**Hand-over note after the customer visit**

The customer is a small robotics firm that builds patrol robots to order for operators of substations and chemical works. It expects to sell about 60 a year. Its clients want fewer people walking rounds near live switchgear.

They need a wheeled inspection robot with an arm. It finds its own way round, parks at set points, and aims a camera head at gauges and switchgear. The head takes close-up and heat pictures and checks for gas.

**Driving**
- Passes doors 800 mm wide and turns round in a 1.4 m aisle.
- At least 1.2 m/s on the flat; ramps of 1 in 10; ridges of 15 mm and dips of 8 mm under one wheel.
- At most 200 kg, for the van's tail lift.
- 8 hours' patrol on one charge, at 240 W on average from a 48 V supply.

**Arm**
- Carries 4 kg in addition to the camera head, 750 mm from its first axis.
- Camera's line of sight up to 1.6 m above the floor.
- Tool face to ISO 9409-1-50-4-M6. No cables outside to snag.

**Surroundings**
- Outdoors in rain and dust, outside the explosion zones.
- People use the same aisles. It must stop before it touches anyone (ISO 3691-4), with stop buttons in reach from both sides and no finger traps at the arm's base (ISO 13854).
- The sites' docks stay. Each has two sprung contacts 140 mm apart, 216 mm above the floor, pressing with 50 N each and giving 10 A.

**Service**
- Any electric unit can be changed without taking the body apart.

**Money**
- Build cost about 40,000 euros each. Tooling for the whole product is at most 30,000 euros.

Processes and suppliers are open.

The designer's answer:

## What the patrol asks in newtons

I size the driving at the 200 kg limit, which is 490 N a wheel.

- Ramp of 1 in 10: 195 N plus about 39 N of rolling drag. On a 142.5 mm wheel radius that is 8.3 N m a wheel.
- Steering on the spot: 0.8 × 490 N × 78 mm / √8 = 11 N m, with the tyre centred under its steering axis.
- Hard braking: a wheel's 50 N m peak gives 351 N at the ground. The wishbones lie 372 and 452 mm up, so the lower one takes 351 × 452 / 80 = 2.0 kN.
- Level arm, 875 mm to its last axis, with link masses estimated: (9.2×0.19 + 4.8×0.60 + 2.1×0.745 + 2.1×0.875 + 5.6×0.875) × 9.81 = 127 N m at the shoulder. With the load's centre 200 mm from the second wrist axis and the wrist at its worst angle, it is about 131.

## Turning in the aisle, and the other main choices

| Question | Chosen | What loses, and why |
|---|---|---|
| Turning | Four steered, driven wheels: it spins in a 1.18 m circle | Steering at one end: at best it pivots about the other axle and sweeps 2 × (328 + 591) = 1.84 m. Skid steering: about 43 N m a wheel to drag the tyres, twice the hub motors' rating |
| Frame | Welded aluminium box, about 17 kg | Steel of the same thickness: about 33 kg more, which takes a summed 175 kg to 208 kg |
| Battery | Under the floor, between the axles | In the box: it is 276 mm wide and the box 228 mm inside, so it would have to stand on edge, with its 27.5 kg about 240 mm higher |
| Skin | Sheet plastic hung on the frame | Injection moulds for panels this large would use up the tooling money |
| Arm cables | Through hollow joints | Outside: they snag, which the brief forbids |

## Wheels that steer, drive and spring

Each corner has a gearless hub motor with brake and encoder. It hangs on a steering shaft in a taper roller bearing and a ball bearing, turned by a servo with a 50:1 reducer. The turning tyre stays over 33 mm from the battery bay.

Two equal wishbones guide each corner. The wheel can rise 20 mm and drop 10 mm. The 80 N/mm spring acts at 83 mm from the pivot against the wheel's 170, so the wheel feels 80 × (83/170)² = 19 N/mm.

The 2 kN of braking thrust acts along the pivot bars, against 6 mm bulkheads. Two gussets tie each pair of bulkheads together and to the floor.

## An arm from two joint sizes

Three large joints and three small ones repeat the same construction: frameless motor, 100:1 strain wave gear with crossed roller bearing, spring-applied brake, two encoders and a driver board. The flexspline stands still, so the ratio is 101. The large motor gives 2 N m × 101 × 0.67 = 135 N m.

| Axis | Needs, N m | Rated / peak, N m |
|---|---|---|
| Base | 13, parked on the ramp | 135 / 160 |
| Shoulder | 131 | 135 / 160 |
| Elbow | 59 | 110 / 160 |
| Wrist, three axes | up to 15, load 200 mm from the second wrist axis | 20 / 30 |
| Steering | 11 | 28 / 50 |
| Wheel | 8.3 | 22 / 50 |

The large gear carries 140 N m on average and 204 at peak. The shoulder's brake holds 1.6 × 101 = 162 N m.

With the arm out sideways, 160 kg × 9.81 × 0.27 m = 424 N m resists tipping against 131. The springs let the body lean by 131 / (4 × 19,000 × 0.27²) = 0.024 rad, or 1.4°.

Loose cores run from board to board through the joints, with a slack turn in each of the first five. The last joint turns ±360° and has a slip ring.

The shoulder's rear cap sweeps past the lidar pedestal. I shorten that cap to 158 mm and hollow the pedestal to a radius of 281 mm, which leaves the 25 mm for a finger. A 169 mm cap would leave about 15.

## Stopping before contact

A laser scanner under each end looks about 260 mm above the floor. At 1.5 m/s its field is 0.3 m of reaction, 0.3 m of braking and 0.3 m to spare. Braking in 0.3 m takes 750 N at 200 kg; the motors give 1,400 N at peak. What the brakes give alone, with the torque off, is to be measured.

Sensing edges on the bumpers are the last resort. Sideways travel and tight turns, where the scanners don't look, are held to 0.3 m/s, and the wheels stand braked while the arm is out.

## Making sixty a year

| Pieces | Material | Process |
|---|---|---|
| Floor, bulkheads, walls | Aluminium 5052-H32 | Laser-cut, welded |
| Rails, outriggers | 6063-T6 tube | Sawn, drilled, welded |
| Battery bay, trays, hatches | 5052-H32 | Laser-cut; bay, hatch pans and hatch frames bent |
| Bumpers, wheel carriers | Steel S235 | Laser-cut, welded; bumper rails rolled, stays bent |
| Wishbones | 7075-T6 | Milled; one piece serves all eight places |
| Steering and rotor shafts | 42CrMo4 | Turned, seats ground |
| Joint housings, elbow | A356 | Sand cast, milled |
| Arm tubes, foot, flanges | 6061-T6 | Turned |
| Side and end panels | ABS, 4 mm | Cut, bent hot |
| Top cover | ABS | Vacuum formed |
| Pedestal, ducts, curved trim, caps, gas lead's cover | PA12 | Powder printed |
| Gaskets | EPDM foam | Laser-cut |

Sand casting needs only five patterns for seven castings. Its cores leave room for the drives, and only the mouths, rims, seats and holes are machined. Bent panels have flat sides and single curves. The top cover, which curves both ways, gets the one vacuum-forming tool and 3° of draft.

Motors, gears, bearings, brakes, sensors, battery, drivers and computers are bought.

## Rain, cables and reach for the technician

Foam seals the hatches, the end panels' tops, and the pedestal, arm collar and screen surround on the deck. Each fan's lowest air slot reaches 1 mm under its duct's floor, so rain runs out again.

Battery power passes a breaker and two contactors to a fused board. Wheel cables lie in a loop above the tyre, long enough for ±90° of steering. Wheel motors and arm links have plugs.

Two trays carry the electrics behind hatches with openings of 582 by 262 mm. The units come out one at a time. The battery bay hangs on keyholes and has a grip at each end for two people.

## Order of assembly

1. Weld the frame, ream the pivot holes in line, coat.
2. Fit arm plate, arm foot and lidar bracket, then the four corners.
3. Fit trays, battery, scanners, dock electrodes and bumpers.
4. Lower the top cover; fit screen and lidar.
5. Lift in the bonded sides, then the end panels.
6. Set the finished arm on its foot, zero the axes, test every stop.

A side comes off alone: four screws and the lamp plugs, 6 mm down, then straight out.

## Check against the brief

| Target | Verdict |
|---|---|
| 800 mm doors | Met: 700 mm driving straight. With wheels crosswise the tyres span 825 mm. How the side scanners' fields let it through, with 50 mm to each jamb, has to be worked out |
| 1.4 m aisle | Fits: 1.18 m circle, arm folded. Whether it can still turn once scanners watch its sides, (1.4 − 1.18) / 2 = 0.11 m from each wall, is to be tested |
| 1.2 m/s, 1 in 10 | Met: 1.49 m/s; 8.3 of 22 N m |
| Ridges 15, dips 8 mm | Met: 20 up, 10 down |
| 200 kg | Met on estimate: 156 kg. Summing the pieces gives nearer 174.7, or 174.7 + 1.6 = 176.3 with two more scanners. To be weighed |
| 8 h at 240 W, 48 V | Met in warm weather, not shown in the cold: 48 V × 50 Ah = 2,400 Wh, 10 h when new and 8 h with cells aged to 80%. 40 Ah would give exactly 8 h, with nothing left for cold or ageing. What cold takes is to be tested; if it asks for more, pack and bay get deeper still |
| 4 kg at 750 mm | Missed until the load has its adapter. The torque is enough at 750 mm, with the arm level and the wrist turned up: (9.2×0.19 + 4.8×0.60 + 4.2×0.745 + 5.6×0.75) × 9.81 = 117 of 135 N m. Full reach asks about 131, too near 135 while the link masses are estimates; it must be summed again with weighed links |
| Sight line at 1.6 m | Met: 1.78 m |
| ISO tool face, no outside arm cables | Met. The gas sensor's lead would lie bare for 7 mm between sensor and camera head, so a printed cover on the head encloses it there |
| Docks | Spacing and height met: 140 and 216 mm; a full charge takes about 5 h. Against the contacts' 2 × 50 N the wheels push with 4 × 22 / 0.1425 = 618 N. The pads lie about 60 mm behind the bumper's edge; whether the docks' contacts reach that far, and clear the front scanner once it hangs lower, between the pads, is to be tested |
| Rain and dust | To be tested |
| Stopping before contact, ISO 3691-4 | Ahead and behind: to be tested, but missed for anyone lying down. Missed sideways and in tight turns, where no scanner looks and only the speed is limited, and for the arm, which nothing stops before it touches. Two more scanners must watch the sides, beside a shorter battery and bay, since only 76 mm are free there for their 80, and all four must also stop the arm before anyone is in its reach. How their fields leave out the switchgear has to be worked out |
| Stop buttons, finger gap | Met for the buttons, one each side, and between the turning shoulder and the pedestal, 25 mm. Missed where the forearm folds down over the base: only the controller's limits keep that gap. Fixed stops in the elbow must hold it; their angle has to be worked out |
| Unit changes | Met for the units on the trays, through the hatches. Missed for others, such as steering servos, fans, ultrasonic sensors and the rear switches, which need a side or an end panel off. The aerials need the lidar and the pedestal off too. Question to the buyer: may these come off, and one panel, by its four screws? |
| 40,000 euros, tooling | Not costed: both sums have to be worked out from quotes before release. Bent panels, printed trim, sand castings and repeated joints serve it |

Weak spots:
- The large gears reach their full life only at 87 N m. Long work with 4 kg shortens it, at 750 mm as well as at full reach. How many hours remain has to be worked out from the patrol's arm moves.
- The scanners miss things lower than their plane. The lidar, a metre up, sees them only from some way off, and it is no safety device. That won't do for someone lying down, some 200 mm high: all four scanners must look lower, under the dock's pads, at a height still to be worked out for ramps.
- Joint torque is judged from motor current, without a torque sensor.
- The camera head covers the tool face, so an extra load needs its own adapter. Until that is drawn, the arm has nowhere to carry its 4 kg beside the head.

Not yet in the model below, and holding up its release: all scanner changes, with the shorter battery and bay that they need, the elbow's stops, the load's adapter, both cost sums and the buyer's answer on panels.

design.py (build123d, millimetres) builds the pieces and their assembly, and ends with product, the parts list, where each made piece names the folder of its shop programs. Its other words: bodies: what moves as one, the first standing still; joins: how the copies of a body hold; joints: a tree, each at 0 in the pose drawn; stops: copies that meet at the end of a range; loops: pins that close a linkage; couples: gears, screws, belts and cables; rolls: how it runs on the floor; springs: their two ends; cables: drawn only; order: each copy with the way it comes from, and how far; show: about six seconds of the product at work; along: threaded on before the wire is fixed; yearly: how many are made in a year; spec: the ratings, loads, sizes and flows of such a product; drives: what moves each axis; tools: tool points with their payload. Part 1 of 6:

FILE: design.py
"""Inspection robot: four steered hub motors on double wishbones, a six-axis arm with a camera head, and a lidar."""

import itertools
import math
from collections import defaultdict, namedtuple
from dataclasses import dataclass
from functools import cache

from build123d import *


# ---------------------------------------------------------------- fits and threads
LEAD_IN = 0.5  # chamfer on bores, spigots and shaft ends
SLIP = 0.04  # clearance of a spigot, off the shaft
LINK_SLIP = 0.14  # of a large spigot in a milled bore
TIGHT = 0.02  # interference of a press fit
BOND = 0.15  # adhesive gap
SEAM = 0.4  # gap between covers
PLAY = 0.1  # end play of a pivot, a side
STRETCH = 0.021  # an elastic band is smaller than its seat by this share
PITCH = {3: 0.5, 4: 0.7, 5: 0.8, 6: 1.0, 8: 1.25, 10: 1.5}
CLEARANCE = {3: 3.4, 4: 4.5, 5: 5.5, 6: 6.6, 8: 9.0, 10: 11.0}
HEAD = {3: 5.5, 4: 7.0, 5: 8.5, 6: 10.0, 8: 13.0}
SUNK = 0.2  # a countersunk head lies this far under the face
RIVET_NUT = {4: (6, 10), 5: (7, 12), 6: (9, 14), 8: (11, 16)}  # hole, length
PILOT_HOLE = {2.9: 2.3, 3.5: 2.8}  # for thread-forming screws in plastic
GASKET, GASKET_GAP = 1.5, 1  # closed-cell foam, and the gap that it is squeezed into
TAPE = 1.5  # acrylic foam tape, which lets a plastic panel grow on its aluminium
PIN, PIN_LENGTH, PIN_HOLE = 3, 10, 3.1  # dowels that clock a piece
GEAR_PIN_HEAD, TOOL_PIN_HEAD = (2.95, 5), (5.98, 6)  # diameter and length; of the diamond pins that clock a gear and the camera head
DIAMOND_TIP, DIAMOND_FLANK = 0.75, 30  # their flanks meet this many diameters out, at this half angle

# ---------------------------------------------------------------- shell
HALF_WIDTH = 350
NOSE, END_R, BLEND_R = 575, 410, 80
END_CENTRE = NOSE - END_R
BLEND_ANGLE = math.degrees(math.acos((HALF_WIDTH - BLEND_R) / (END_R - BLEND_R)))
FLAT_END = END_CENTRE + (END_R - BLEND_R) * math.sin(math.radians(BLEND_ANGLE))
WALL, COVER_WALL = 4, 3
SHELL_EDGE, SKIRT_EDGE, SKIRT_TOP_X, SKIRT_LOW_X, SKIRT_R = 301, 186, 262, 140, 20
BORDER_TOP, BORDER_STEP, BORDER_MID, BORDER_LOW = 706, 484, 409, 370
BORDER_LOW_X, BORDER_MID_X = 300, 339
BORDER_JOINT_X, BORDER_STUB, CHORD_ANGLE = 290, 60, 40  # straight strips meet printed corners
SEAM_ANGLE, STEP_ANGLE, SLANT_ANGLE = 68, 60, 51  # round the end arc, from the side
BORDER_WIDTH, BORDER_LIP, BORDER_LAND, RECESS = 12, 8, 1.5, 10
SCOOP_ANGLE, SCOOP_LOW, SCOOP_TOP, SCOOP_HALF, SCOOP_FOOT, SCOOP_LAP = 62.5, 426, 473, 31, 64, 6
REFLECTOR_HEIGHT, REFLECTOR_LENGTH = 20, 82
COVER_LAP = 5  # of a side behind the top cover's skirt; it can drop by 7 before it meets the bumpers
SEAM_RELIEF, LIP_RUN_OUT = 2.5, 20  # the border's lip stands clear behind the end panels, so that a side pulls out past them
PANEL_LOW, PANEL_TOP = 358, BORDER_TOP + COVER_LAP
PANEL_Y = HALF_WIDTH - RECESS
DECK, DECK_HALF, RISER_HALF, LEDGE_TOP, LEDGE_LOW = 790, 148, 152, 774, 745
COVER_R, RISER_R = 6, 8
TRAY_R, COVER_DRAFT = 14, 3  # for the forming tool
LEDGE_SLOPE = (LEDGE_TOP - LEDGE_LOW) / (HALF_WIDTH - RISER_HALF)
TRAY_TIP_X, TRAY_BACK_X, TRAY_FRONT_X, TRAY_TOP_Y, TRAY_BACK_Y, TRAY_FLOOR = 422, 330, 253, 178, 226, 749
INSET_THICK, INSET_MARGIN = 1, 3.5
HATCH_W, HATCH_H, HATCH_LOW, HATCH_GAP, HATCH_SHEET, HATCH_R, HATCH_OPEN = 600, 280, 404, 2, 2, 5, 90
HATCH_MIDDLE = HATCH_LOW + HATCH_H / 2
PAN_HALF, PAN_LOW, PAN_TOP, PAN_DEPTH, PAN_NOTCH = 255, 420, 646, 20, 5  # stiffens the hatch from behind
FRAME_SHEET, FRAME_HALF, FRAME_TOP, FRAME_FLANGE, FRAME_SCREW_Y, REBATE = 3, 325, 694, (560, 45), 300, 9
FRAME_Y = PANEL_Y - WALL - TAPE
HATCH_SEAL = (10, 5)  # the shut hatch squeezes it by 30%
HINGE_Z, HINGE_PIN, HINGE_SHOULDER, HINGE_EYE, GOOSENECK = 372, 8, 5, 8.5, (47, 63)
HINGE_BLOCK, HINGE_BACK, STAY_BACK, HINGE_SCREWS = (20, 30, 30), 9.5, 23, 14
HINGE_Y = FRAME_Y - FRAME_SHEET - HINGE_BACK
HATCH_STAY, STAY_WASHER, STAY_EYE, STAY_PIN = (18, 4), 1.6, (-326, 470), (STAY_BACK - HINGE_BACK - HINGE_Y, 540)
LOCK_Z, LOCK_HOLE, LOCK_HEAD, LOCK_LENGTH, LOCK_CAM, KEEPER_W, KEEPER_H, KEEPER_RAMP = 663, 19, 23, 13, 32, 70, 18, 9
LAMP_X, LAMP_Z, LAMP_W, LAMP_H = 331, 557, 42, 112
LAMP_BODY, LAMP_WALL, LAMP_SCREW_Z, LAMP_BOARD = (44, 134, 10), 2.5, 61, (40, 132)
STOP_X, STOP_Y, STOP_HOLE, STOP_HEAD, STOP_HEIGHT = -379, 270, 22.3, 40, 27
STOP_PLATE, STOP_PLATE_SHEET = 70, 2  # spreads a blow on the button, under the ledge
ANGLE_LEG, ANGLE_WALL, ANGLE_LENGTH, ANGLE_HOLE = 25, 3, 440, 17  # shell rails
END_BLOCK, BLOCK_ANGLE, BLOCK_SCREW = (36, 38, 15), 16, 28  # the end panels are screwed to these from outside
VENT_Z, VENT_SLOTS, VENT_PITCH, VENT_WIDTH, VENT_ANGLE = 590, 9, 13.5, 6, 7  # the lowest slot drains the fan duct
FAN, FAN_DEPTH, FAN_HOLES, FAN_SEAT_X, DUCT_SIZE, FAN_SEAT, FILTER = 120, 25, 105, 545, 134, 17, (112, 15)
FAN_GUARD, FILTER_NEST = 4, 14
FAN_X = FAN_SEAT_X - FAN_GUARD - FAN_DEPTH
SONAR_Z, SONAR_ANGLE, SONAR_D = 420, 13, 24
BUTTON_Z, BUTTON_PITCH, BUTTON_D, BUTTON_DEPTH, BUTTON_SEAL = 681, 5, 19, 20, (1.5, 1.15)  # in the rear panel, degrees apart
RELEASE_Z, RELEASE_PITCH, KEY_SWITCH = 480, 8, (30, 3)  # the brakes' releases, in a row of their own; length behind the panel and height on it

# ---------------------------------------------------------------- on the deck
PEDESTAL_HALF, PEDESTAL_REAR, PEDESTAL_LOW, PEDESTAL_TOP, PEDESTAL_WALL, PEDESTAL_R = 143, 196, 894, 914, 3, 14
PEDESTAL_SIDE = [(PEDESTAL_REAR, 836, -20), (211, 862, -10), (225, PEDESTAL_LOW, -6), (371, PEDESTAL_LOW, -5), (378, PEDESTAL_TOP, -6),
                 (547, PEDESTAL_TOP, -30), (547, 864, -5), (NOSE + 2, 836)]
PEDESTAL_SCREWS = [(x, y) for x in (228, 490) for y in (-128, 128)]
PEDESTAL_BOSS, GRILLE_SLOTS, GRILLE_ANGLE, GRILLE_SIZE, GRILLE_Z = 10, 15, 40, (5, 20), 870
PEDESTAL_FOOT, GRILLE_TRAP, COVER_FLOAT = 10, 9, 2  # the cover is located at the arm, and its ends may move by the float
ARM_SWEEP, SWEEP_FOOT, SWEEP_RISE = 281, 271, (830, 852)  # the pedestal's back is hollowed, to stay a finger's 25 (ISO 13854) from the shoulder's cap
PUCK_AT, PUCK_D, PUCK_H, STUB_AT, STUB_D, STUB_H, AERIAL_THREAD = (282, -85), 62, 9, (288, 70), 21, 16, 12
LIDAR_X, LIDAR_D, LIDAR_TOP, LIDAR_DOME, LIDAR_BOSS, LIDAR_BOLTS = 447, 109, 1036, 10, (36, 2), 76
RING_D, RING_H, RING_BOSS, RING_SPIGOT, RING_RISE, RING_POCKET, RING_BOLTS, LIDAR_BORE = 116, 8, 60, 104, 12, 88, 46, 30
SEAT_D, SEAT_H, SEAT_WEB = 124, 25, 7
RING_GROOVE, SEAT_RECESS = (5, 1), 50  # for the set screws, and for the lidar's gasket
# The pedestal's top may lie 2 high or low between bracket and ring. Its usual 1.1 leaves the tall foam in the ring's recess squeezed by 24 to 38%
RING_FLOAT, RING_RECESS, RING_FLOOR, RING_FOAM, UPSTAND = 2, (97, 11), 14, (74, 92, 16), (70, 6)
BRACKET_TOP = PEDESTAL_TOP - PEDESTAL_WALL - RING_FLOAT
SEAT_Z = PEDESTAL_TOP + RING_H
LIDAR_Z = SEAT_Z + RING_RISE + SEAT_WEB
BEZEL_X, BEZEL_SIZE, BEZEL_SLOPE, BEZEL_SCREW_X, SCREEN_SIZE, SCREEN_HOLE = -456, (166, 232, 10), 4, 60, (100, 180, 6), 24
COLLAR_D, COLLAR_TOP_D, COLLAR_BORE, COLLAR_H, COLLAR_BOLTS, DECK_HOLE = 166, 144, 127.6, 14, 146, 132
COLLAR_REBATE, BEZEL_STANDOFF, SCREEN_ROOM = 140, 40, 0.5  # the screen's room is a side

# ---------------------------------------------------------------- frame
WHEELBASE, TRACK = 655, 540
FLOOR_Z, FLOOR_SHEET, FLOOR_INSET, FLOOR_WINDOW, SLEEVE_HOLE = 340, 4, 6, (150, 60), 78
FLOOR_SEAL, DRAIN_D, DRAINS, WINDOW_TRIM, POLE_SEAL = 3, 5, (1100, 120), (3, 10), (12, 20)
FLOOR_TOP = FLOOR_Z + FLOOR_SHEET
RAIL, RAIL_WALL, RAIL_Y, RAIL_Z, RAIL_LENGTH = 30, 3, 105, 722, 1080
RAIL_TOP = RAIL_Z + RAIL
BEARER_X, BEARER = (BEZEL_X, -320, -205, 170, 300), (100, 20)  # under the deck, on the rails
NOSE_BEARER = 40  # its length; on the rails' front ends, under the pedestal
OUTRIGGER, OUTRIGGER_X, OUTRIGGER_LENGTH = 20, 200, 660
BULKHEAD_SHEET, BULKHEAD_HALF, BULKHEAD_WINDOW = 6, 130, (150, 290)
BULKHEAD_GUSSET, WELD_RELIEF = 196, 8  # its height, and the corners that clear the floor's welds
SIDE_SHEET, SIDE_Y, SIDE_WINDOW = 5, 114, (450, 270)
TRAY_SIZE, TRAY_SHEET, TRAY_Z, TRAY_SCREWS, TRAY_PORT = (510, 324), 5, 532, (484, 300), (440, 30)
ARM_X, ARM_PLATE, ARM_PLATE_BOLTS, ARM_PORT = -30, (220, 240, 15), 180, 40
BRACKET_SHEET, BRACKET_W, BRACKET_HALF, BRACKET_FOOT, BRACKET_SCREWS = 4, 100, 88, 120, 60
BAY_SHEET, BAY_Z, BAY_HALF, BAY_FLANGE, BAY_LENGTH, BAY_END_GAP = 3, 157, 146, 178, 540, 7
KEYHOLE, HAND_SLOT, HAND_SLOT_Z = (11.5, 14), (110, 30), 295
BAY_SCREWS = [(x, y) for x in (-165, 165) for y in (-200, 0, 200)]
BATTERY, BATTERY_FEET, BATTERY_POLES, POLES_Y, BATTERY_DATA_X = (276, 470, 165), (220, 400), 80, -185, 61
BUMPER_Z, BUMPER_H, BUMPER_DEPTH, BUMPER_SHEET, BUMPER_LEAD = 274, 20, 16, 4, 6
BUMPER_R, BUMPER_ANGLE = END_R + BUMPER_DEPTH, 90 - BLEND_ANGLE  # the sensing edge stands proud of the whole end arc
BUMPER_WEB, WEB_ANGLE = (38, 10), 50  # its width in the middle and at the ends, where it stops short of the tyres
STAY_ANGLE, STAY_REACH, STAY_FLANGE, STAY_SCREWS = 33, (325, 385), 32, (338, 372)
DOCK_X, DOCK_Y, DOCK_Z, DOCK_HALF, DOCK_CHEEK, DOCK_FLANGE, DOCK_WASHER = 448, 70, 216, 104, 68, 32, 4
HOLDER_D, HOLDER_LIP, HOLDER_LENGTH, HOLDER_SPIGOT, ELECTRODE_D, ELECTRODE_H, ELECTRODE_STUD = 48, 56, 74, 18, 34, 10, 10
STUD_WASHER, STUD_NUT, STUD_TIP = 2, 8.4, (8, 6, 8)  # the tip's diameter, flats and length, for a spanner
LUG_D, LUG_SHEET, LUG_LENGTH, LUG_BARREL = 18, 1, 26, (7, 10)  # DIN 46234 10-6
LUG_AT = DOCK_WASHER + STUD_WASHER + STUD_NUT  # behind the bracket
GLAND_THREAD, GLAND_PITCH, WHEEL_GLAND_Y = 16, 1.5, 60
SCANNER_X, SCANNER_BODY, SCANNER_HEAD, SCANNER_SCREWS = 490, (80, 80, 55), (62, 53), 60  # it scans at 259, under the bumper and over the electrodes
EDGE_GLAND_X = 548
OTHER_GLANDS = [(400, -24), (400, 24), *((side * x, 0) for x in (SCANNER_X, EDGE_GLAND_X) for side in (1, -1))]
POWER_BOARD, POWER_BOARD_AT, POWER_BOARD_HOLES, POWER_STANDOFF = (160, 100), (0, -82), (150, 90), 10
POWER_OUTLETS, POWER_PITCH, POWER_INLETS, POWER_CAN = 7, 21, [(-24, -38), (24, -38)], (-55, -38)
DIN_RAIL, DIN_AT, DIN_SCREWS = (220, 35, 7.5), (-125, 88), 180  # EN 60715 top-hat rail
BOARD = 1.6

# Bought units on the trays: tray, place on it, size, number of screws
Unit = namedtuple("Unit", "tray at size screws")
UNITS = {
    "Rear wheel driver": Unit("power", (-170, -85), (130, 97, 32), 2),
    "Front wheel driver": Unit("power", (170, -85), (130, 97, 32), 2),
    "Contactor": Unit("power", (36, 88), (56, 60, 62), 2),
    "Second contactor": Unit("power", (118, 88), (56, 60, 62), 2),
    "Brake chopper": Unit("power", (205, 88), (64, 100, 50), 2),
    "Computer": Unit("control", (-120, 85), (200, 110, 60), 4),
    "Arm controller": Unit("control", (120, 85), (200, 110, 66), 4),
    "Chassis controller": Unit("control", (-8, -85), (170, 90, 36), 2),
    "Router": Unit("control", (-175, -85), (120, 80, 30), 2),
    "Converter": Unit("control", (170, -85), (140, 90, 38), 2),
}
UNIT_EAR, UNIT_BASE, TERMINAL_H = 10, 4, 10

# ---------------------------------------------------------------- wheel corner, about its steering axis, +y outboard
TYRE_R, TYRE_W, TYRE_SHOULDER, TREAD_BLOCKS, TREAD_DEPTH = 142.5, 78, 14, 48, 3
RIM_R, RIM_RING_R, RIM_RING_T, HUB_W = 99, 122, 3, 72
DISH_R, DISC_R, BOSS_R, POCKET_R, POCKETS = 84, 70, 27, (33, 58), 6
AXLE_SHOULDER, AXLE_D, AXLE_FLATS, AXLE_THREAD, AXLE_END, AXLE_BORE = 48, 20, 17, 16, 74, 9
CARRIER_SHEET, CARRIER_Z, CARRIER_HALF, CARRIER_TAIL, CARRIER_EYE, GUSSET_LOW = 10, 293, 36, 86, 24, 180
WHEEL_CABLE, CLIP_Y, CLIP_Z, CLIP_D, CLIP_W, CLIP_SCREW = 7, 100, 265, 16, 12, 15
WHEEL_PLUG_D, WHEEL_PLUG_Z = 13, (210, 275)  # it passes the axle's nut and washer and the upright's hole
CARRIER_TOP = CARRIER_Z + CARRIER_SHEET
SHAFT_FLANGE, SHAFT_FLANGE_H, SHAFT_BOLTS, SHAFT_PILOT, SHAFT_TIP, SHAFT_TOP = 62, 10, 46, 20, 14, 514
SHAFT_SEAL, TAPER_BEARING, TOP_BEARING, LOCK_NUT = (35, 52, 7), (25, 52, 16.25), (20, 47, 14), (20, 32, 6)
TAPER_Z, TOP_BEARING_Z, KEY, KEY_DEPTH, KEY_Z = 326, 462, (5, 5, 22), 3, 501
SLEEVE_LOW, SLEEVE_TOP, SLEEVE_NECK, SLEEVE_D, SLEEVE_BORE, SLEEVE_FLANGE, SLEEVE_FLANGE_H = 316, 490, 66, 72, 30, 84, 10
INSERT_THREAD, INSERT_PITCH, INSERT_LENGTH = 16, 1.5, 16  # steel inserts, which take the trunnion screws' shoulders and their 40 Nm
SERVO_BOLTS, SERVO_FACE, SERVO_GEAR, SERVO_MOTOR = 72, 60, 76, 104
PIVOT_Z, PIVOT_RISE, DROOP, PIVOT_Y, PIVOT_D, SHIM = (372, 452), 10, 10, 100, 12, (18, 1)
BAR_KEEPER, BAR_SLOT, KEEPER_SCREWS = (20, 5), 3, [(14, 422), (14, 610)]
LINK_EAR, LINK_H, LINK_X, LINK_FORK, BUSH_D, BUSH_FLANGE = 10, 24, 34, 46, 14, (20, 1)
SHOCK_AT, SHOCK_SLOT, SHOCK_PIN = 75, 36, 60  # along the wishbone; the slot's and the pin's length
LINK_RUN = TRACK / 2 - PIVOT_Y
LINK_LENGTH = math.hypot(LINK_RUN, PIVOT_RISE)
LINK_ANGLE = math.degrees(math.atan2(PIVOT_RISE, LINK_RUN))
SLEEVE_FLAT = LINK_X - BUSH_FLANGE[1] - PLAY
LINK_HALF = LINK_X + LINK_EAR
BULKHEAD_X = LINK_HALF + BUSH_FLANGE[1] + PLAY + SHIM[1]
SHOCK_TOP, SHOCK_EYE, SHOCK_EYE_W, SPACER_D, SPACER_PLAY = (100, 650), 24, 20, 18, 0.5
SHOCK_BODY, SHOCK_ROD, SPRING_D, SPRING_WIRE, SPRING_LENGTH = 26, 10, 42, 7, 109.6
GAITER_D, GAITER_BORE, GAITER_SHEET = 100, 60.6, 4

# ---------------------------------------------------------------- arm
SHOULDER_Z, UPPER_ARM, FOREARM = 905, 380, 365
UPPER_ARM_ANGLE, FOREARM_ANGLE = 14.5, 18.5  # above level, as folded
JOINT_GAP, GEAR_RATIO = 1, 101  # the flexspline stands, so a 100:1 gear turns 101:1


@dataclass(frozen=True)
class JointSize:
    """One size of arm joint. Depths run inward from the housing's front face."""
    name: str
    barrel_r: float
    wall: float
    length: float
    rim: float  # depth of the rear rim on the axis
    rim_slope: float
    neck_at: float
    neck_r: float
    neck_end: float
    band: float  # width of the band over the radial screws
    spigot: float  # of the output flange
    flange_in: float
    flange_pocket: float
    cord: float  # of its O-ring
    screw: int  # through gear and flange
    radial_screw: int
    screws: int
    gear_d: float
    gear_bolts: float
    gear_face: float
    spline_d: float
    spline_bolts: float
    spline_w: float
    cup_d: float
    mount: float  # where the gear meets the motor housing
    can_d: float
    can_bolts: float
    stator_d: float
    stator_w: float
    rotor_d: float
    bearing: tuple
    seal_d: float
    shaft_bore: float
    tube_d: float
    tail_d: float  # outside of the cable tube's seal and of its tail bearing
    brake_d: float
    brake_w: float
    brake_bolts: float
    ring_d: tuple  # encoder rings: output, motor
    standoff: float
    board_d: float
    board_bore: float
    lead_d: float  # of the motor's three leads
    core_d: float  # of the harness's two power cores
    wave_turns: int  # of the nested wave spring that preloads the rotor's bearings
    link_plug: tuple  # diameter and length of the connector in the harness
    loop: float  # half width of the harness's slack turn in the output flange
    pillar: float

    seat = property(lambda s: s.mount + MOTOR_FLANGE)
    front_bearing = property(lambda s: s.mount + SEAL_W + BEARING_LIP)
    stator = property(lambda s: s.front_bearing + s.bearing[2] + 2.5)
    rear_bearing = property(lambda s: s.stator + s.stator_w + 0.5)
    can_end = property(lambda s: s.rear_bearing + BEARING_LIP)
    brake = property(lambda s: s.can_end + END_PLATE)
    board = property(lambda s: s.brake + s.standoff)
    rings = property(lambda s: s.board - ENCODER_GAP)
    spline_face = property(lambda s: s.flange_in - FLANGE_PILOT)
    band_r = property(lambda s: s.neck_r - 0.5)
    lead_r = property(lambda s: s.board_d / 2 - 1.5)  # where the leads pass the board, in its notches
    plug_r = property(lambda s: s.lead_r - BEND * s.core_d)  # where they enter their plugs on top of it
    cap_foot = property(lambda s: s.brake + s.pillar)
    hub_seat = property(lambda s: s.ring_d[1] - 2 * MOTOR_RING[0])  # of the motor's encoder ring
    spline_spots = property(lambda s: circle_of(s.spline_bolts, 2 * s.screws))
    pin_at = property(lambda s: 90 / s.screws)  # degrees, between two screws
    pin_spot = property(lambda s: circle_of(s.spline_bolts, 1, s.pin_at)[0])
    brake_spots = property(lambda s: circle_of(s.brake_bolts, 3, 30))
    post_spots = property(lambda s: circle_of(s.can_bolts, 3, 60))  # the board's standoffs
    plate_spots = property(lambda s: circle_of(s.can_bolts, 3, 90))  # the end plate's screws
    pillar_spots = property(lambda s: circle_of(s.can_bolts, 3, 35))  # the cap's pillars


MOTOR_FLANGE, SEAL_W, BEARING_LIP, END_PLATE, ENCODER_GAP, ENCODER_W, FLANGE_PILOT, TUBE_WALL = 6, 4, 1.5, 10, 2.5, 3, 2, 1.5
MOTOR_RING = (4, 2)  # width and thickness of the motor's encoder ring, whose fine poles lie far enough out not to reach the output's sensor
SENSOR_INSET, ENCODER_ROOM = 0.5, 0.5  # from the output encoder ring's rim: inward to its sensor, outward to the hub
LARGE = JointSize("Large", barrel_r=68, wall=4.5, length=169, rim=114, rim_slope=0.55, neck_at=80, neck_r=64, neck_end=88, band=19,
                  spigot=114, flange_in=8, flange_pocket=92, cord=3, screw=4, radial_screw=5, screws=8,
                  gear_d=110, gear_bolts=102, gear_face=20, spline_d=86, spline_bolts=77, spline_w=12, cup_d=63, mount=41,
                  can_d=92, can_bolts=84, stator_d=76, stator_w=34, rotor_d=46, bearing=(25, 37, 7), seal_d=33, shaft_bore=19, tube_d=17, tail_d=23,
                  brake_d=68, brake_w=20, brake_bolts=58, ring_d=(29, 56), standoff=30, board_d=110, board_bore=18, lead_d=2.2,
                  core_d=2.8, wave_turns=3, link_plug=(16, 20), loop=26, pillar=40)
SMALL = JointSize("Small", barrel_r=48, wall=4, length=124, rim=108, rim_slope=0, neck_at=57, neck_r=46, neck_end=72, band=12,
                  spigot=82, flange_in=7, flange_pocket=66, cord=2, screw=3, radial_screw=4, screws=6,
                  gear_d=80, gear_bolts=74, gear_face=15, spline_d=60, spline_bolts=53, spline_w=9, cup_d=43, mount=31.5,
                  can_d=64, can_bolts=57, stator_d=50, stator_w=20, rotor_d=33, bearing=(20, 32, 7), seal_d=28, shaft_bore=16, tube_d=15, tail_d=21,
                  brake_d=48, brake_w=15, brake_bolts=41, ring_d=(25, 48), standoff=25, board_d=80, board_bore=15, lead_d=1.6,
                  core_d=2.1, wave_turns=2, link_plug=(14, 18), loop=20, pillar=35)
SEAT_RING, SEAL_LAND, SEAL_GAP, SEAL_LEAD_IN, GLIDE, NECK_BLEND, CAST_R, LEAD_HOLE = 9, 10, 0.2, 1.5, 1, 4, 3, 10
BRIM, GEAR_PILOT, TUBE_SEAL_W, TAIL_W, TUBE_COLLAR, HUB_SLEEVE, CAP_SEAT, PILLAR_HOLE = 4, 2.5, 3, 4, 2, 4, 3, 9.5
# The wave spring's gap is 2.35 to 2.9 with all tolerances. Large: 112 N/mm, 4.2 free, 146 to 208 N against the gear's 128 N of thrust, 1400 MPa at most.
# Small: 125 N/mm, 3.4 free, 62 to 131 N against 36 N, 1120 MPa at most.
WAVE_SHEET, WAVE_FITTED, WAVE_PRESS = 0.4, 2.5, 0.2
KEY_SHIFT = 5  # degrees; two radial screws stand closer, so that a joint goes into its socket one way only
SLIP_RING, LOOP_Z, PAIR_D = (16, 14, 20), 14, 1.8  # its diameter, length and tail; the slack turn's height over the flange; a twisted pair
BEND = 3.6  # of a cable, its radius in diameters
BUS_PLUG_AT, MOTOR_PLUG_AT, TUBE_PLUG_AT, BRAKE_PLUG_AT, PLUG_H = -12, 120, 228, 92, 3  # degrees from the neck
BOARD_NOTCHES = {BUS_PLUG_AT: 11, MOTOR_PLUG_AT: 9, BRAKE_PLUG_AT: 6}  # their widths
TUBE_SOCKET, TUBE_ARCH = 11.5, 5  # its middle, in from the board's rim; how much higher its cores rise out of the tube
PEG_D, PEG_BACK, PEG_PITCH = 3, 12.5, 4.7  # the pegs of the Micro-Fit 3.0 sockets, behind the place where the leads enter their plugs
CAP_WALL, CAP_LIP, CAP_BOSS, CAP_DISC_T, CAP_DISC_R = 2.5, 4, 12, 1, {"Large": 57, "Small": 38}
CAP_BAND_AT, CAP_BAND_SLOPE, CAP_EDGE = 126, 0.42, 8
SHORT_CAP, SHORT_CAP_EDGE = 158, 3  # on the upper arm's two joints, so that the shoulder swings clear of the pedestal

# Ends of the arm tubes: where the housing's neck ends, outer radius there, spigot, screws
TubeEnd = namedtuple("TubeEnd", "at r spigot screws")
UPPER_END, ELBOW_END, WRIST_END = TubeEnd(90, 57, 100, 8), TubeEnd(77, 49, 86, 6), TubeEnd(72, 43.5, 76, 6)
SEAM_RING, SEAM_RING_T, TUBE_SPIGOT, TUBE_SCREW = 12, 1.2, 14, 4
UPPER_WAIST, UPPER_BORE, FOREARM_WAIST, FOREARM_WAIST_AT, FOREARM_BORE = 46, 85, 39, 228, (71, 64)
FOOT_D, FOOT_FLANGE, FOOT_BOLTS, FOOT_RELIEF, FOOT_BORE, FOOT_DOWEL, DOWEL_DEPTH = 150, 14, 132, (120, 8), 108, 6, 8
DOWEL_SLOT = 8  # long, for the foot's second dowel
FOOT_Z = RAIL_TOP + ARM_PLATE[2]
FOOT_H = SHOULDER_Z - LARGE.neck_at - JOINT_GAP - FOOT_Z
TOOL_LENGTH, TOOL_FACE, TOOL_BOLTS, TOOL_RECESS, TOOL_DOWEL, TOOL_BORE = 34, 63, 50, (31.5, 6), 6, 16  # ISO 9409-1-50-4-M6
TOOL_WEB, PLUG_AT, PLUG_THREAD, PLUG_D, PLUG_LENGTH = 9, 20, 8, 17, 38
HEAD_SHAPE = [(20, 0), (42, 92), (28, 121)]  # half width at a height over the flange's axis
HEAD_HUB, HEAD_PLATE, HEAD_DEPTH, HEAD_WALL, HEAD_R, HEAD_EAR = 38, 8, 48, 5, 12, (67, -20, 44)
HEAD_SCREWS, HEAD_BOSS = [(-22, 113), (22, 113), (-25, 45), (25, 45)], 9
HUB_SCREWS, HUB_SCREW_SEAT = (65, 30), 24  # circle and degrees under the level; they go in from the front, since the flange hides the plate's back
HEAD_LIP, FLANGE_FOAM, SEAL_WASHER = 1.2, (75, 8), (3.2, 7, 1)  # the lip is the stop for the rim's gasket
LENS_BARREL, WINDOW, ZOOM_WINDOW, THERMAL_WINDOW, VENT_Y, VENT_HOLE, VENT_DISC = 2.5, 2, 30, 19, 33, 2, (10, 0.3)
LENS_Y, REAR_LENS, REAR_LENS_RIM, ZOOM_LENS, THERMAL_Y, THERMAL_LENS, CAMERA_SCREWS = 86, 18, 3, 24, 57, 14, (40, 28)
ZOOM_DEPTH, THERMAL_DEPTH, CAMERA_HUB = 26, 24, (44, 40, 13)
GAS_SENSOR, GAS_SCREWS, GAS_LEAD, GAS_LEAD_HOLE = (22, 60, 30), 44, 12, 5
LEAD_COVER = (14, 3)  # width and wall


# ================================================================ features
UP, DOWN = (0, 0, 1), (0, 0, -1)
BASE = (Align.CENTER, Align.CENTER, Align.MIN)
Drilled = namedtuple("Drilled", "at along d depth tap tap_depth pitch sink ream", defaults=(0, 0, 0, 0, 0))


def sin(degrees):
    return math.sin(math.radians(degrees))


def cos(degrees):
    return math.cos(math.radians(degrees))


def circle_of(d, count, start=0):
    return [(d / 2 * cos(start + 360 * k / count), d / 2 * sin(start + 360 * k / count)) for k in range(count)]


def corners(w, h):
    return [(x * w / 2, y * h / 2) for x in (-1, 1) for y in (-1, 1)]


def outline(points, plane=Plane.XY):
    """A sketch through the points. A third number breaks that corner: above 0 a chamfer, below 0 a radius."""
    spots = [Vector(p[0], p[1]) for p in points]
    runs = []
    for k, point in enumerate(points):
        here, size = spots[k], point[2] if len(point) > 2 else 0
        back, on = (spots[k - 1] - here).normalized(), (spots[(k + 1) % len(spots)] - here).normalized()
        half = math.radians(back.get_angle(on)) / 2
        reach = size if size >= 0 else -size / math.tan(half)
        middle = here + (back + on).normalized() * (size - size / math.sin(half)) if size < 0 else None
        runs.append((here + back * reach, middle, here + on * reach))
    with BuildSketch(plane) as sketch:
        with BuildLine():
            for (start, middle, end), following in zip(runs, runs[1:] + runs[:1]):
                if middle is not None:
                    ThreePointArc(start, middle, end)
                elif start != end:
                    Line(start, end)
                if (end - following[0]).length > 1e-6:
                    Line(end, following[0])
        make_face()
    return sketch.sketch


def mirrored(half):
    """The points of a shape that is symmetric about its upright axis, from those of its right half."""
    return [*half, *((-p[0], *p[1:]) for p in reversed(half))]


def turned(points):
    """Revolves a half section of (radius, z) about the z axis."""
    revolve(outline(points, Plane.XZ), Axis.Z)


def ring(bore, d, z0, z1, edge=0.0):
    turned([(bore / 2, z0, edge if bore else 0), (d / 2, z0, edge), (d / 2, z1, edge), (bore / 2, z1, edge if bore else 0)])


def slab(x, y, z, mode=Mode.ADD):
    """A block between the limits x, y and z."""
    with Locations((min(x), min(y), min(z))):
        Box(*(abs(b - a) for a, b in (x, y, z)), align=Align.MIN, mode=mode)


def post(d, z0, z1, spots=((0, 0),), mode=Mode.ADD):
    with Locations(*((x, y, min(z0, z1)) for x, y in spots)):
        Cylinder(d / 2, abs(z1 - z0), align=BASE, mode=mode)


def hexagon(flats, z0, z1, mode=Mode.ADD):
    extrude(outline(circle_of(flats / cos(30), 6), Plane.XY.offset(z0)), z1 - z0, dir=UP, mode=mode)


def folded(points, sheet, plane):
    """The section of a bent sheet whose left face follows the points; the inner radius is one thickness."""
    spots = [Vector(*p) for p in points]
    ways = [(b - a).normalized() for a, b in zip(spots, spots[1:])]
    left, right = [], []
    for spot, before, after in zip(spots, ways[:1] + ways, ways + ways[-1:]):
        across = (before + after).normalized().cross(Vector(UP))
        other, turn = spot + across * (sheet / across.dot(before.cross(Vector(UP)))), round(before.cross(after).Z, 6)
        left.append((spot.X, spot.Y, 0 if not turn else -sheet if turn > 0 else -2 * sheet))
        right.append((other.X, other.Y, 0 if not turn else -2 * sheet if turn > 0 else -sheet))
    return outline(left + right[::-1], plane)


def tapped(at, along, m, length):
    return Drilled(at, along, round(m - PITCH[m], 1), length + 3 * PITCH[m], m, length, PITCH[m])


def tapped_through(at, along, m, wall, pitch=0):
    pitch = pitch or PITCH[m]
    return Drilled(at, along, round(m - pitch, 1), wall + 4 * pitch, m, wall + 2.2 * pitch, pitch)


def passing(at, along, m, wall, sunk=False):
    return Drilled(at, along, CLEARANCE[m], wall + 1, sink=2.24 * m + 2 * SUNK if sunk else 0)


def rivet_hole(at, m, wall):
    return Drilled(at, DOWN, RIVET_NUT[m][0], wall + 1)


def reamed(at, along, d, depth):
    return Drilled(at, along, round(d - 0.2, 1), depth, ream=d)


def keyed_circle(d, count):
    angles = [(k + 0.5) * 360 / count + KEY_SHIFT * ((k == count - 1) - (k == 0)) for k in range(count)]
    return [(d / 2 * cos(angle), d / 2 * sin(angle)) for angle in angles]


def radial(r, z, count, start=0, keyed=False):
    """Places and inward directions round a cylinder."""
    return [((x, y, z), (-x / r, -y / r, 0)) for x, y in (keyed_circle(2 * r, count) if keyed else circle_of(2 * r, count, start))]


@cache
def drill_shape(d, depth, tap, tap_depth, sink, ream):
    r, mouth, above = (ream or d) / 2, (tap or ream or d) / 2, -1
    side = [(sink / 2, above), (sink / 2, 0), (mouth, sink / 2 - mouth)] if sink else [(mouth, above)]
    side += [(mouth, tap_depth), (r, tap_depth)] if tap else []
    with BuildPart() as shape:
        turned([(0, above), *side, (r, depth), (0, depth + 0.3 * d)])
    return shape.part.solid()


def drill(holes):
    """Cuts drilled, tapped, countersunk and reamed holes."""
    add([drill_shape(h.d, h.depth, h.tap, h.tap_depth, h.sink, h.ream).moved(Plane(h.at, z_dir=h.along).location) for h in holes], mode=Mode.SUBTRACT)


# ================================================================ shell
# Side pieces are drawn for the near side (-y), end pieces for the front; the others are turned half round.
def plan(inset=0.0, z=0.0):
    """The body's outline from above: flat sides, round ends, blended."""
    with BuildSketch(Plane.XY.offset(z)) as sketch:
        SlotCenterToCenter(2 * END_CENTRE, 2 * (END_R - inset))
        Rectangle(4 * NOSE, 2 * (HALF_WIDTH - inset), mode=Mode.INTERSECT)
        fillet([v for v in sketch.vertices() if abs(v.Y) > 1], BLEND_R - inset)
    return sketch.sketch


def station(angle):
    """The distance round the outside from the middle of the side to that angle on the end arc."""
    return FLAT_END + math.radians(BLEND_ANGLE) * BLEND_R + math.radians(angle - BLEND_ANGLE) * END_R


def wrapped(s, z, depth):
    """The point at station s and height z, that deep under the outside."""
    if s <= FLAT_END:
        return Vector(s, depth - HALF_WIDTH, z)
    if s <= station(BLEND_ANGLE):
        angle = math.degrees((s - FLAT_END) / BLEND_R)
        return Vector(FLAT_END + (BLEND_R - depth) * sin(angle), BLEND_R - HALF_WIDTH - (BLEND_R - depth) * cos(angle), z)
    angle = BLEND_ANGLE + math.degrees((s - station(BLEND_ANGLE)) / END_R)
    return Vector(END_CENTRE + (END_R - depth) * sin(angle), -(END_R - depth) * cos(angle), z)


def tangent(angle):
    """The plane that touches the end arc at that angle, looking out, with y up."""
    return Plane(wrapped(station(angle), 0, 0), x_dir=(cos(angle), sin(angle), 0), z_dir=(sin(angle), -cos(angle), 0))


def side_wall(inset, thick, angle, z0, z1):
    extrude(plan(inset, z0), z1 - z0, dir=UP)
    extrude(plan(inset + thick, z0), z1 - z0, dir=UP, mode=Mode.SUBTRACT)
    far = (END_CENTRE + 2 * END_R * sin(angle), -2 * END_R * cos(angle))
    extrude(outline(mirrored([(END_CENTRE, 0), far, (far[0], -2 * END_R)]), Plane.XY.offset(z0)), z1 - z0, dir=UP, mode=Mode.INTERSECT)


def end_wall(inset, thick, angle, z0, z1):
    """A band of the end arc, that many degrees to each side of the nose."""
    start = Plane((END_CENTRE, 0, 0), x_dir=(cos(angle), -sin(angle), 0), z_dir=(-sin(angle), -cos(angle), 0))
    r = END_R - inset
    revolve(outline([(r - thick, z0), (r, z0), (r, z1), (r - thick, z1)], start), Axis((END_CENTRE, 0, 0), UP), 2 * angle)


SCOOP = [(-SCOOP_FOOT, SCOOP_LOW), (SCOOP_HALF, SCOOP_LOW), (SCOOP_HALF, SCOOP_TOP), (-SCOOP_HALF + 7, SCOOP_TOP)]


@cache
def make_lower_shell():
    slant = (STEP_ANGLE + SLANT_ANGLE) / 2
    half = END_R * sin(STEP_ANGLE - slant)
    with BuildPart() as corner:  # what the border's slanted step and the scoop take away
        extrude(outline([(-3 * half, BORDER_MID), (-half, BORDER_MID), (half, BORDER_STEP), (half, DECK), (-3 * half, DECK)], tangent(slant)), 3 * RECESS, both=True)
        loft([outline([(u * (END_R + out) / END_R, z) for u, z in SCOOP], tangent(SCOOP_ANGLE).offset(out)) for out in (RECESS, -2 * RECESS)], ruled=True)
    step_x = wrapped(station(SLANT_ANGLE - 4), 0, 0).X
    with BuildPart() as shell:
        side_wall(0, WALL, SEAM_ANGLE, SKIRT_EDGE, BORDER_STEP)
        skirt = [(SKIRT_LOW_X, SKIRT_EDGE, -SKIRT_R), (SKIRT_TOP_X, SHELL_EDGE, -SKIRT_R), (NOSE, SHELL_EDGE), (NOSE, DECK)]
        extrude(outline(mirrored(skirt), Plane.XZ), 2 * HALF_WIDTH, both=True, mode=Mode.INTERSECT)
        window = [(BORDER_LOW_X, BORDER_LOW), (BORDER_MID_X, BORDER_MID), (step_x, BORDER_MID), (step_x, DECK)]
        extrude(outline(mirrored(window), Plane.XZ), 2 * HALF_WIDTH, both=True, mode=Mode.SUBTRACT)
        add([corner.part, corner.part.mirror(Plane.YZ)], mode=Mode.SUBTRACT)
    return shell.part


BORDER_BEVEL = RECESS - BOND - BORDER_LAND
Lip = namedtuple("Lip", "width face")  # the part of the border that lies behind the shell, the cover's skirt or an end panel
SHELL_LIP, COVER_LIP, SEAM_LIP = Lip(BORDER_LIP, WALL + BOND), Lip(COVER_LAP, WALL + BOND), Lip(COVER_LAP, WALL + SEAM_RELIEF)


def border_section(lip):
    """Distance in from the window's edge, and depth under the outside."""
    return [(BOND, 0), (BORDER_WIDTH - BORDER_BEVEL, 0), (BORDER_WIDTH, BORDER_BEVEL), (BORDER_WIDTH, RECESS - BOND), (-lip.width, RECESS - BOND), (-lip.width, lip.face), (BOND, lip.face)]


BORDER_UPRIGHT = (BORDER_STEP + BORDER_STUB, BORDER_TOP - BORDER_STUB)


def chord(left):
    """The corner pieces are drawn along their chord, which keeps them compact in the printer."""
    return Rot(0, 0, -CHORD_ANGLE if left else CHORD_ANGLE)


@cache
def make_border_corner(upper, left=False):
    """The border's section swept round the corner, with mitres."""
    blend, end = station(BLEND_ANGLE), station(SEAM_ANGLE)
    top = [(FLAT_END, BORDER_TOP), (blend, BORDER_TOP), (end - LIP_RUN_OUT, BORDER_TOP), (end, BORDER_TOP), (end, BORDER_UPRIGHT[1])]
    low = [(end, BORDER_UPRIGHT[0]), (end, BORDER_STEP), (end - LIP_RUN_OUT, BORDER_STEP), (station(STEP_ANGLE), BORDER_STEP), (station(SLANT_ANGLE), BORDER_MID), (blend, BORDER_MID),
           (FLAT_END, BORDER_MID), (BORDER_MID_X, BORDER_MID), (BORDER_LOW_X, BORDER_LOW), (BORDER_JOINT_X, BORDER_LOW)]
    path = [Vector(*p) for p in (top if upper else low)]
    inward = [(b - a).normalized().cross(Vector(UP)) for a, b in zip(path, path[1:])]
    mitres = [(a + b) / (1 + a.dot(b)) for a, b in zip(inward[:1] + inward, inward + inward[-1:])]
    lips = [SEAM_LIP if spot.X == end else COVER_LIP if upper else SHELL_LIP for spot in path]
    sections = [[(spot + mitre * across, depth) for across, depth in border_section(lip)] for spot, mitre, lip in zip(path, mitres, lips)]
    faces = [Face(Wire.make_polygon([wrapped(p.X, p.Y, depth) for p, depth in section])) for section in (sections[0], sections[-1])]
    for first, second in zip(sections, sections[1:]):
        rails = []
        for (a, here), (b, there) in zip(first, second):
            start, middle, stop = (wrapped(p.X, p.Y, depth) for p, depth in ((a, here), ((a + b) / 2, (here + there) / 2), (b, there)))
            rails.append(Edge.make_line(start, stop) if (start + stop - middle * 2).length < 1e-3 else Edge.make_three_point_arc(start, middle, stop))
        faces += [Face.make_surface_from_curves(a, b) for a, b in zip(rails, rails[1:] + rails[:1])]
    swept = Solid(Shell(faces))
    with BuildPart() as border:
        add((swept.mirror(Plane.YZ) if left else swept).moved(chord(left).inverse()), clean=False)
    return border.part


@cache
def make_border_strip(length, lip):
    with BuildPart() as strip:
        extrude(outline([(depth, across) for across, depth in border_section(lip)], Plane.YZ), length / 2 - BOND, both=True)
    return strip.part


@cache
def make_corner_scoop(left=False):
    backing = [(u + SCOOP_LAP if u > 0 else u + BORDER_LIP + 1, z - SCOOP_LAP * (z == SCOOP_LOW)) for u, z in SCOOP]
    with BuildPart() as scoop:
        end_wall(WALL + BOND, RECESS - WALL - 2 * BOND, 90 - BLEND_ANGLE, BORDER_MID, BORDER_STEP)
        extrude(outline(backing, tangent(SCOOP_ANGLE)), 3 * RECESS, both=True, mode=Mode.INTERSECT)
        if left:
            mirror(about=Plane.YZ, mode=Mode.REPLACE)
    return scoop.part


@cache
def make_corner_reflector(left=False):
    tip, low = SCOOP_HALF - 1, SCOOP_LOW + BOND
    wedge = [(tip - REFLECTOR_LENGTH - 10, low), (tip, low), (tip, low + 2), (tip - REFLECTOR_LENGTH + 8, low + REFLECTOR_HEIGHT)]
    with BuildPart() as reflector:
        end_wall(1, WALL - 1, 90 - BLEND_ANGLE, BORDER_MID, BORDER_STEP)
        extrude(outline(wedge, tangent(SCOOP_ANGLE)), 3 * RECESS, both=True, mode=Mode.INTERSECT)
        if left:
            mirror(about=Plane.YZ, mode=Mode.REPLACE)
    return reflector.part


def hatch_outline(grown, y):
    """The hatch's outline, larger all round by that much, that far out on the near side."""
    with BuildSketch(Plane.XZ.offset(y)) as sketch:
        with Locations((0, HATCH_MIDDLE)):
            RectangleRounded(HATCH_W + 2 * grown, HATCH_H + 2 * grown, max(HATCH_R + grown, 3))
    return sketch.sketch


@cache
def make_side_panel():
    with BuildPart() as panel:
        side_wall(RECESS, WALL, SEAM_ANGLE + 1, PANEL_LOW, PANEL_TOP)
        extrude(hatch_outline(HATCH_GAP, PANEL_Y), -WALL, mode=Mode.SUBTRACT)
        with BuildSketch(Plane.XZ):
            with Locations((-LAMP_X, LAMP_Z), (LAMP_X, LAMP_Z)):
                RectangleRounded(LAMP_W, LAMP_H, 2)
        extrude(amount=HALF_WIDTH, mode=Mode.SUBTRACT)
    return panel.part


SONARS = [Plane(tangent(90 + side * SONAR_ANGLE).location * Pos(0, SONAR_Z)) for side in (-1, 1)]
Switch = namedtuple("Switch", "piece seat depth wired_to")
SWITCHES = [Switch(piece, tangent(90 + angle).location * Pos(0, z), depth, wired_to) for piece, angle, z, depth, wired_to in (
    ("Push button", -BUTTON_PITCH / 2, BUTTON_Z, BUTTON_DEPTH, ["Converter"]),  # power
    ("Push button", BUTTON_PITCH / 2, BUTTON_Z, BUTTON_DEPTH, ["Safety relay"]),  # reset
    ("Wheel release switch", -RELEASE_PITCH, RELEASE_Z, KEY_SWITCH[0], ["Terminal blocks", "Rear wheel driver", "Front wheel driver"]),
    ("Joint selector", 0, RELEASE_Z, KEY_SWITCH[0], ["Arm controller"]),
    ("Push button", RELEASE_PITCH, RELEASE_Z, BUTTON_DEPTH, ["Arm controller"]))]  # releases the chosen joint
END_ANGLE, END_TOP = 90 - SEAM_ANGLE - math.degrees(SEAM / END_R), BORDER_TOP + SEAM - GASKET_GAP
PANEL_SCREWS = [Plane(tangent(90 + side * BLOCK_ANGLE).location * Pos(0, z)) for z in (FLOOR_TOP + BLOCK_SCREW, RAIL_Z - BLOCK_SCREW) for side in (-1, 1)]


def end_panel_holes():
    return [passing(tuple(seat.origin), tuple(-seat.z_dir), 4, WALL, sunk=True) for seat in PANEL_SCREWS]


@cache
def make_end_panel(rear=False):
    with BuildPart() as slot:  # for the air
        end_wall(-1, WALL + 2, VENT_ANGLE, -VENT_WIDTH / 2, VENT_WIDTH / 2)
    with BuildPart() as panel:
        end_wall(0, WALL, END_ANGLE, SHELL_EDGE, END_TOP)
        add([slot.part.moved(Pos(0, 0, VENT_Z + (k - VENT_SLOTS // 2) * VENT_PITCH)) for k in range(VENT_SLOTS)], mode=Mode.SUBTRACT)
        with Locations(*SONARS):
            Cylinder(SONAR_D / 2, 4 * WALL, mode=Mode.SUBTRACT)
        if rear:
            with Locations(*(switch.seat for switch in SWITCHES)):
                Cylinder(BUTTON_D / 2 + BOND, 4 * WALL, mode=Mode.SUBTRACT)
        drill(end_panel_holes())
    return panel.part

@cache
def make_end_seal():
    with BuildPart() as seal:
        end_wall(LEAD_IN, COVER_WALL, END_ANGLE, END_TOP, END_TOP + GASKET)
    return seal.part


def ledge(y):
    return LEDGE_TOP - (abs(y) - RISER_HALF) * LEDGE_SLOPE


def on_ledge(x, y):
    return Plane((x, y, ledge(y)), x_dir=(1, 0, 0), z_dir=(0, math.copysign(LEDGE_SLOPE, y), 1))


TRAY_BACK = Plane((0, -TRAY_BACK_Y, TRAY_FLOOR), x_dir=(1, 0, 0), z_dir=(0, TRAY_FLOOR - ledge(TRAY_TOP_Y), TRAY_BACK_Y - TRAY_TOP_Y))


@cache
def ledge_tray(under):
    """The shallow tray in the near ledge, its faces moved down by under."""
    tip, back = Vector(TRAY_TIP_X, -TRAY_TOP_Y, ledge(TRAY_TOP_Y)), Vector(TRAY_BACK_X, -TRAY_BACK_Y, TRAY_FLOOR)
    front = Vector(TRAY_FRONT_X, -RISER_HALF - (LEDGE_TOP - TRAY_FLOOR) / LEDGE_SLOPE, TRAY_FLOOR)
    slope = (front - back).cross(tip - back)
    with BuildPart() as tray:
        slab((-NOSE, NOSE), (-HALF_WIDTH + 2 * COVER_R + 4, -RISER_HALF - 12), (TRAY_FLOOR - under, DECK))
        split(bisect_by=TRAY_BACK.offset(-under))
        for side in (-1, 1):
            split(bisect_by=Plane((side * back.X, back.Y, back.Z), z_dir=(side * slope.X, slope.Y, slope.Z)).offset(-under))
        beds = [face for face in tray.faces() if face.normal_at().Z < -0.1]
        fillet([edge for a, b in itertools.combinations(beds, 2) for edge in a.edges() if edge in b.edges()], TRAY_R + under)
    return tray.part


@cache
def cover_form(under=0.0, below=0.0):
    """The top cover as a solid: its outside, or the face that lies under it by that much; below lengthens the skirt."""
    low, lean = BORDER_TOP + SEAM - below, math.tan(math.radians(COVER_DRAFT))
    side = [(HALF_WIDTH + 20, low - 20), (HALF_WIDTH + 20, ledge(HALF_WIDTH + 20)), (RISER_HALF, LEDGE_TOP, -RISER_R), (DECK_HALF, DECK, -RISER_R)]
    section = outline(mirrored(side), Plane.YZ)
    if under:
        section = Face(section.wire().offset_2d(-under))
    with BuildPart() as form:
        extrude(plan(under - below * lean, low), DECK + 1 - low, dir=UP, taper=COVER_DRAFT)
        extrude(section, NOSE + 20, both=True, mode=Mode.INTERSECT)
        walls = [f for f in form.faces() if abs(f.normal_at().Z - sin(COVER_DRAFT)) < 0.01]
        fillet(list({e for f in walls for e in f.edges() if e.bounding_box().min.Z > low + 1}), COVER_R - under)
        add([ledge_tray(under), ledge_tray(under).mirror(Plane.XZ)], mode=Mode.SUBTRACT)
    return form.part


BEZEL_SCREWS = [(BEZEL_X + x, y) for x, y in corners(2 * BEZEL_SCREW_X, 2 * RAIL_Y)]
COLLAR_SCREWS = [(ARM_X + x, y) for x, y in circle_of(COLLAR_BOLTS, 3)]
DECK_WINDOW = (BRACKET_W + 10, 2 * BRACKET_HALF + 30, 12)  # for the lidar bracket


def top_cover_holes():
    spots = [(p, 8 + 2 * COVER_FLOAT) for p in BEZEL_SCREWS] + [(p, CLEARANCE[4]) for p in PEDESTAL_SCREWS] + [(p, CLEARANCE[3]) for p in COLLAR_SCREWS] + [((BEZEL_X, 0), SCREEN_HOLE)]
    seats = [on_ledge(STOP_X, side * STOP_Y) for side in (-1, 1)]
    return [Drilled((*p, DECK), DOWN, d, COVER_WALL + 1) for p, d in spots] + [Drilled(tuple(s.origin), tuple(-s.z_dir), STOP_HOLE, COVER_WALL + 1) for s in seats]


def deck_openings():
    with BuildSketch(Plane.XY.offset(DECK)) as openings:
        with Locations((ARM_X, 0)):
            Circle(DECK_HOLE / 2)
        with Locations((LIDAR_X, 0)):
            RectangleRounded(*DECK_WINDOW)
    return openings.sketch


@cache
def make_top_cover():
    with BuildPart() as cover:
        add(cover_form())
        add(cover_form(COVER_WALL, 1), mode=Mode.SUBTRACT)
        extrude(deck_openings(), 2 * COVER_WALL, both=True, mode=Mode.SUBTRACT)
        drill(top_cover_holes())
    return cover.part


@cache
def make_stop_plate():
    with BuildPart() as plate:
        ring(STOP_HOLE + 0.7, STOP_PLATE, 0, STOP_PLATE_SHEET)
    return plate.part


@cache
def make_ledge_inset():
    height = math.hypot(TRAY_BACK_Y - TRAY_TOP_Y, ledge(TRAY_TOP_Y) - TRAY_FLOOR)
    with BuildPart() as inset:
        extrude(outline(mirrored([(TRAY_BACK_X - 2 * INSET_MARGIN, INSET_MARGIN, -6), (TRAY_TIP_X - 5 * INSET_MARGIN, height - INSET_MARGIN / 2, -1.5)])), INSET_THICK, dir=UP)
    return inset.part


@cache
def pedestal_form(under):
    side = outline([(PEDESTAL_REAR, DECK - 20), *PEDESTAL_SIDE, (NOSE + 2, DECK - 20)], Plane.XZ)
    if under:
        side = Face(side.wire().offset_2d(-under))
    rear, half, (low, high) = PEDESTAL_REAR - 1, PEDESTAL_HALF - under, SWEEP_RISE
    with BuildPart() as hollow:
        turned([(0, DECK), (SWEEP_FOOT + under, DECK), (SWEEP_FOOT + under, low - under / 3), (ARM_SWEEP + under, high - under / 3), (ARM_SWEEP + under, PEDESTAL_TOP), (0, PEDESTAL_TOP)])
    with BuildPart() as form:
        extrude(plan(COVER_R + 2 + under, DECK), PEDESTAL_TOP + 1 - DECK, dir=UP)
        slab((rear, NOSE), (-half, half), (DECK, PEDESTAL_TOP + 1), Mode.INTERSECT)
        fillet(form.edges().filter_by(Axis.Z).filter_by(lambda e: e.center().X > LIDAR_X and abs(e.center().Y) > 1), PEDESTAL_R - under)
        extrude(side, HALF_WIDTH, both=True, mode=Mode.INTERSECT)
        add(hollow.part.moved(Pos(ARM_X, 0) * Rot(0, 0, 180)), mode=Mode.SUBTRACT)
    return form.part


def pedestal_foot(outer, inner, z):
    """A strip round the pedestal's foot, between two distances from its outside."""
    sole = pedestal_form(0).faces().sort_by(Axis.Z)[0].outer_wire().moved(Pos(0, 0, z - DECK))
    return Face(sole.offset_2d(-outer)) - Face(sole.offset_2d(-inner))


def grille_trap(inset):
    """A gutter behind the grille, open at the top, whose floor drains through the slots."""
    near, far, floor = ARM_SWEEP + PEDESTAL_WALL - 1, ARM_SWEEP + GRILLE_TRAP + PEDESTAL_WALL + 2 - inset, GRILLE_Z - GRILLE_SIZE[1] / 2 - 1 + inset
    top, half = GRILLE_Z + GRILLE_SIZE[1] / 2 + 3 + inset, GRILLE_ANGLE / 2 + 1.5 - math.degrees(inset / ARM_SWEEP)
    start = Plane((ARM_X, 0, 0), x_dir=(cos(half), -sin(half), 0), z_dir=(-sin(half), -cos(half), 0))
    return revolve(outline([(near - inset, floor), (far, floor), (far, top), (near - inset, top)], start), Axis((ARM_X, 0, 0), UP), 2 * half, mode=Mode.PRIVATE)


@cache
def make_pedestal():
    grille = [Pos(ARM_X, 0) * Rot(0, 0, GRILLE_ANGLE * (k / (GRILLE_SLOTS - 1) - 0.5)) * Plane((ARM_SWEEP, 0, GRILLE_Z), x_dir=UP, z_dir=(1, 0, 0)) for k in range(GRILLE_SLOTS)]
    with BuildPart() as pedestal:
        add(pedestal_form(0))
        add(pedestal_form(PEDESTAL_WALL), mode=Mode.SUBTRACT)
        extrude(pedestal_foot(1, PEDESTAL_FOOT, DECK + GASKET_GAP), PEDESTAL_WALL, dir=UP)  # bears on the gasket
        add(grille_trap(0) - grille_trap(2))
        for x, y in PEDESTAL_SCREWS:  # screw bosses on ribs
            post(PEDESTAL_BOSS, DECK, DECK + 2 * PEDESTAL_BOSS, [(x, y)])
            slab((x - 1.5, x + 1.5), (y, math.copysign(PEDESTAL_HALF - 1, y)), (DECK + GASKET_GAP, DECK + 2 * PEDESTAL_BOSS))
        post(PILOT_HOLE[3.5], DECK, DECK + 14, PEDESTAL_SCREWS, Mode.SUBTRACT)
        post(UPSTAND[0], PEDESTAL_TOP - 1, PEDESTAL_TOP + UPSTAND[1], [(LIDAR_X, 0)])  # keeps water from the hole
        post(RING_BOSS + 2 * COVER_FLOAT, PEDESTAL_LOW, PEDESTAL_TOP + UPSTAND[1], [(LIDAR_X, 0)], Mode.SUBTRACT)
        post(AERIAL_THREAD + SEAM, DECK, PEDESTAL_TOP, [PUCK_AT, STUB_AT], Mode.SUBTRACT)
        with BuildSketch(*grille):
            SlotOverall(GRILLE_SIZE[1], GRILLE_SIZE[0])
        extrude(amount=2 * PEDESTAL_WALL, both=True, mode=Mode.SUBTRACT)
    return pedestal.part


@cache
def make_pedestal_gasket():
    with BuildPart() as gasket:
        extrude(pedestal_foot(PEDESTAL_WALL + SEAM, PEDESTAL_FOOT - SEAM, 0), GASKET, dir=UP)
    return gasket.part


@cache
def make_arm_collar():
    with BuildPart() as collar:
        turned([(COLLAR_BORE / 2, GASKET_GAP, LEAD_IN), (COLLAR_REBATE / 2, GASKET_GAP), (COLLAR_REBATE / 2, 0), (COLLAR_D / 2, 0), (COLLAR_D / 2, 3, -3),
                (COLLAR_TOP_D / 2 + 2, COLLAR_H, -4), (COLLAR_BORE / 2, COLLAR_H)])
        post(PILOT_HOLE[2.9], 0, 8, circle_of(COLLAR_BOLTS, 3), Mode.SUBTRACT)
    return collar.part


@cache
def make_collar_gasket():
    """Its bore hugs the arm's foot."""
    with BuildPart() as gasket:
        ring(2 * LARGE.band_r - 1, COLLAR_REBATE - SEAM, 0, GASKET)
    return gasket.part
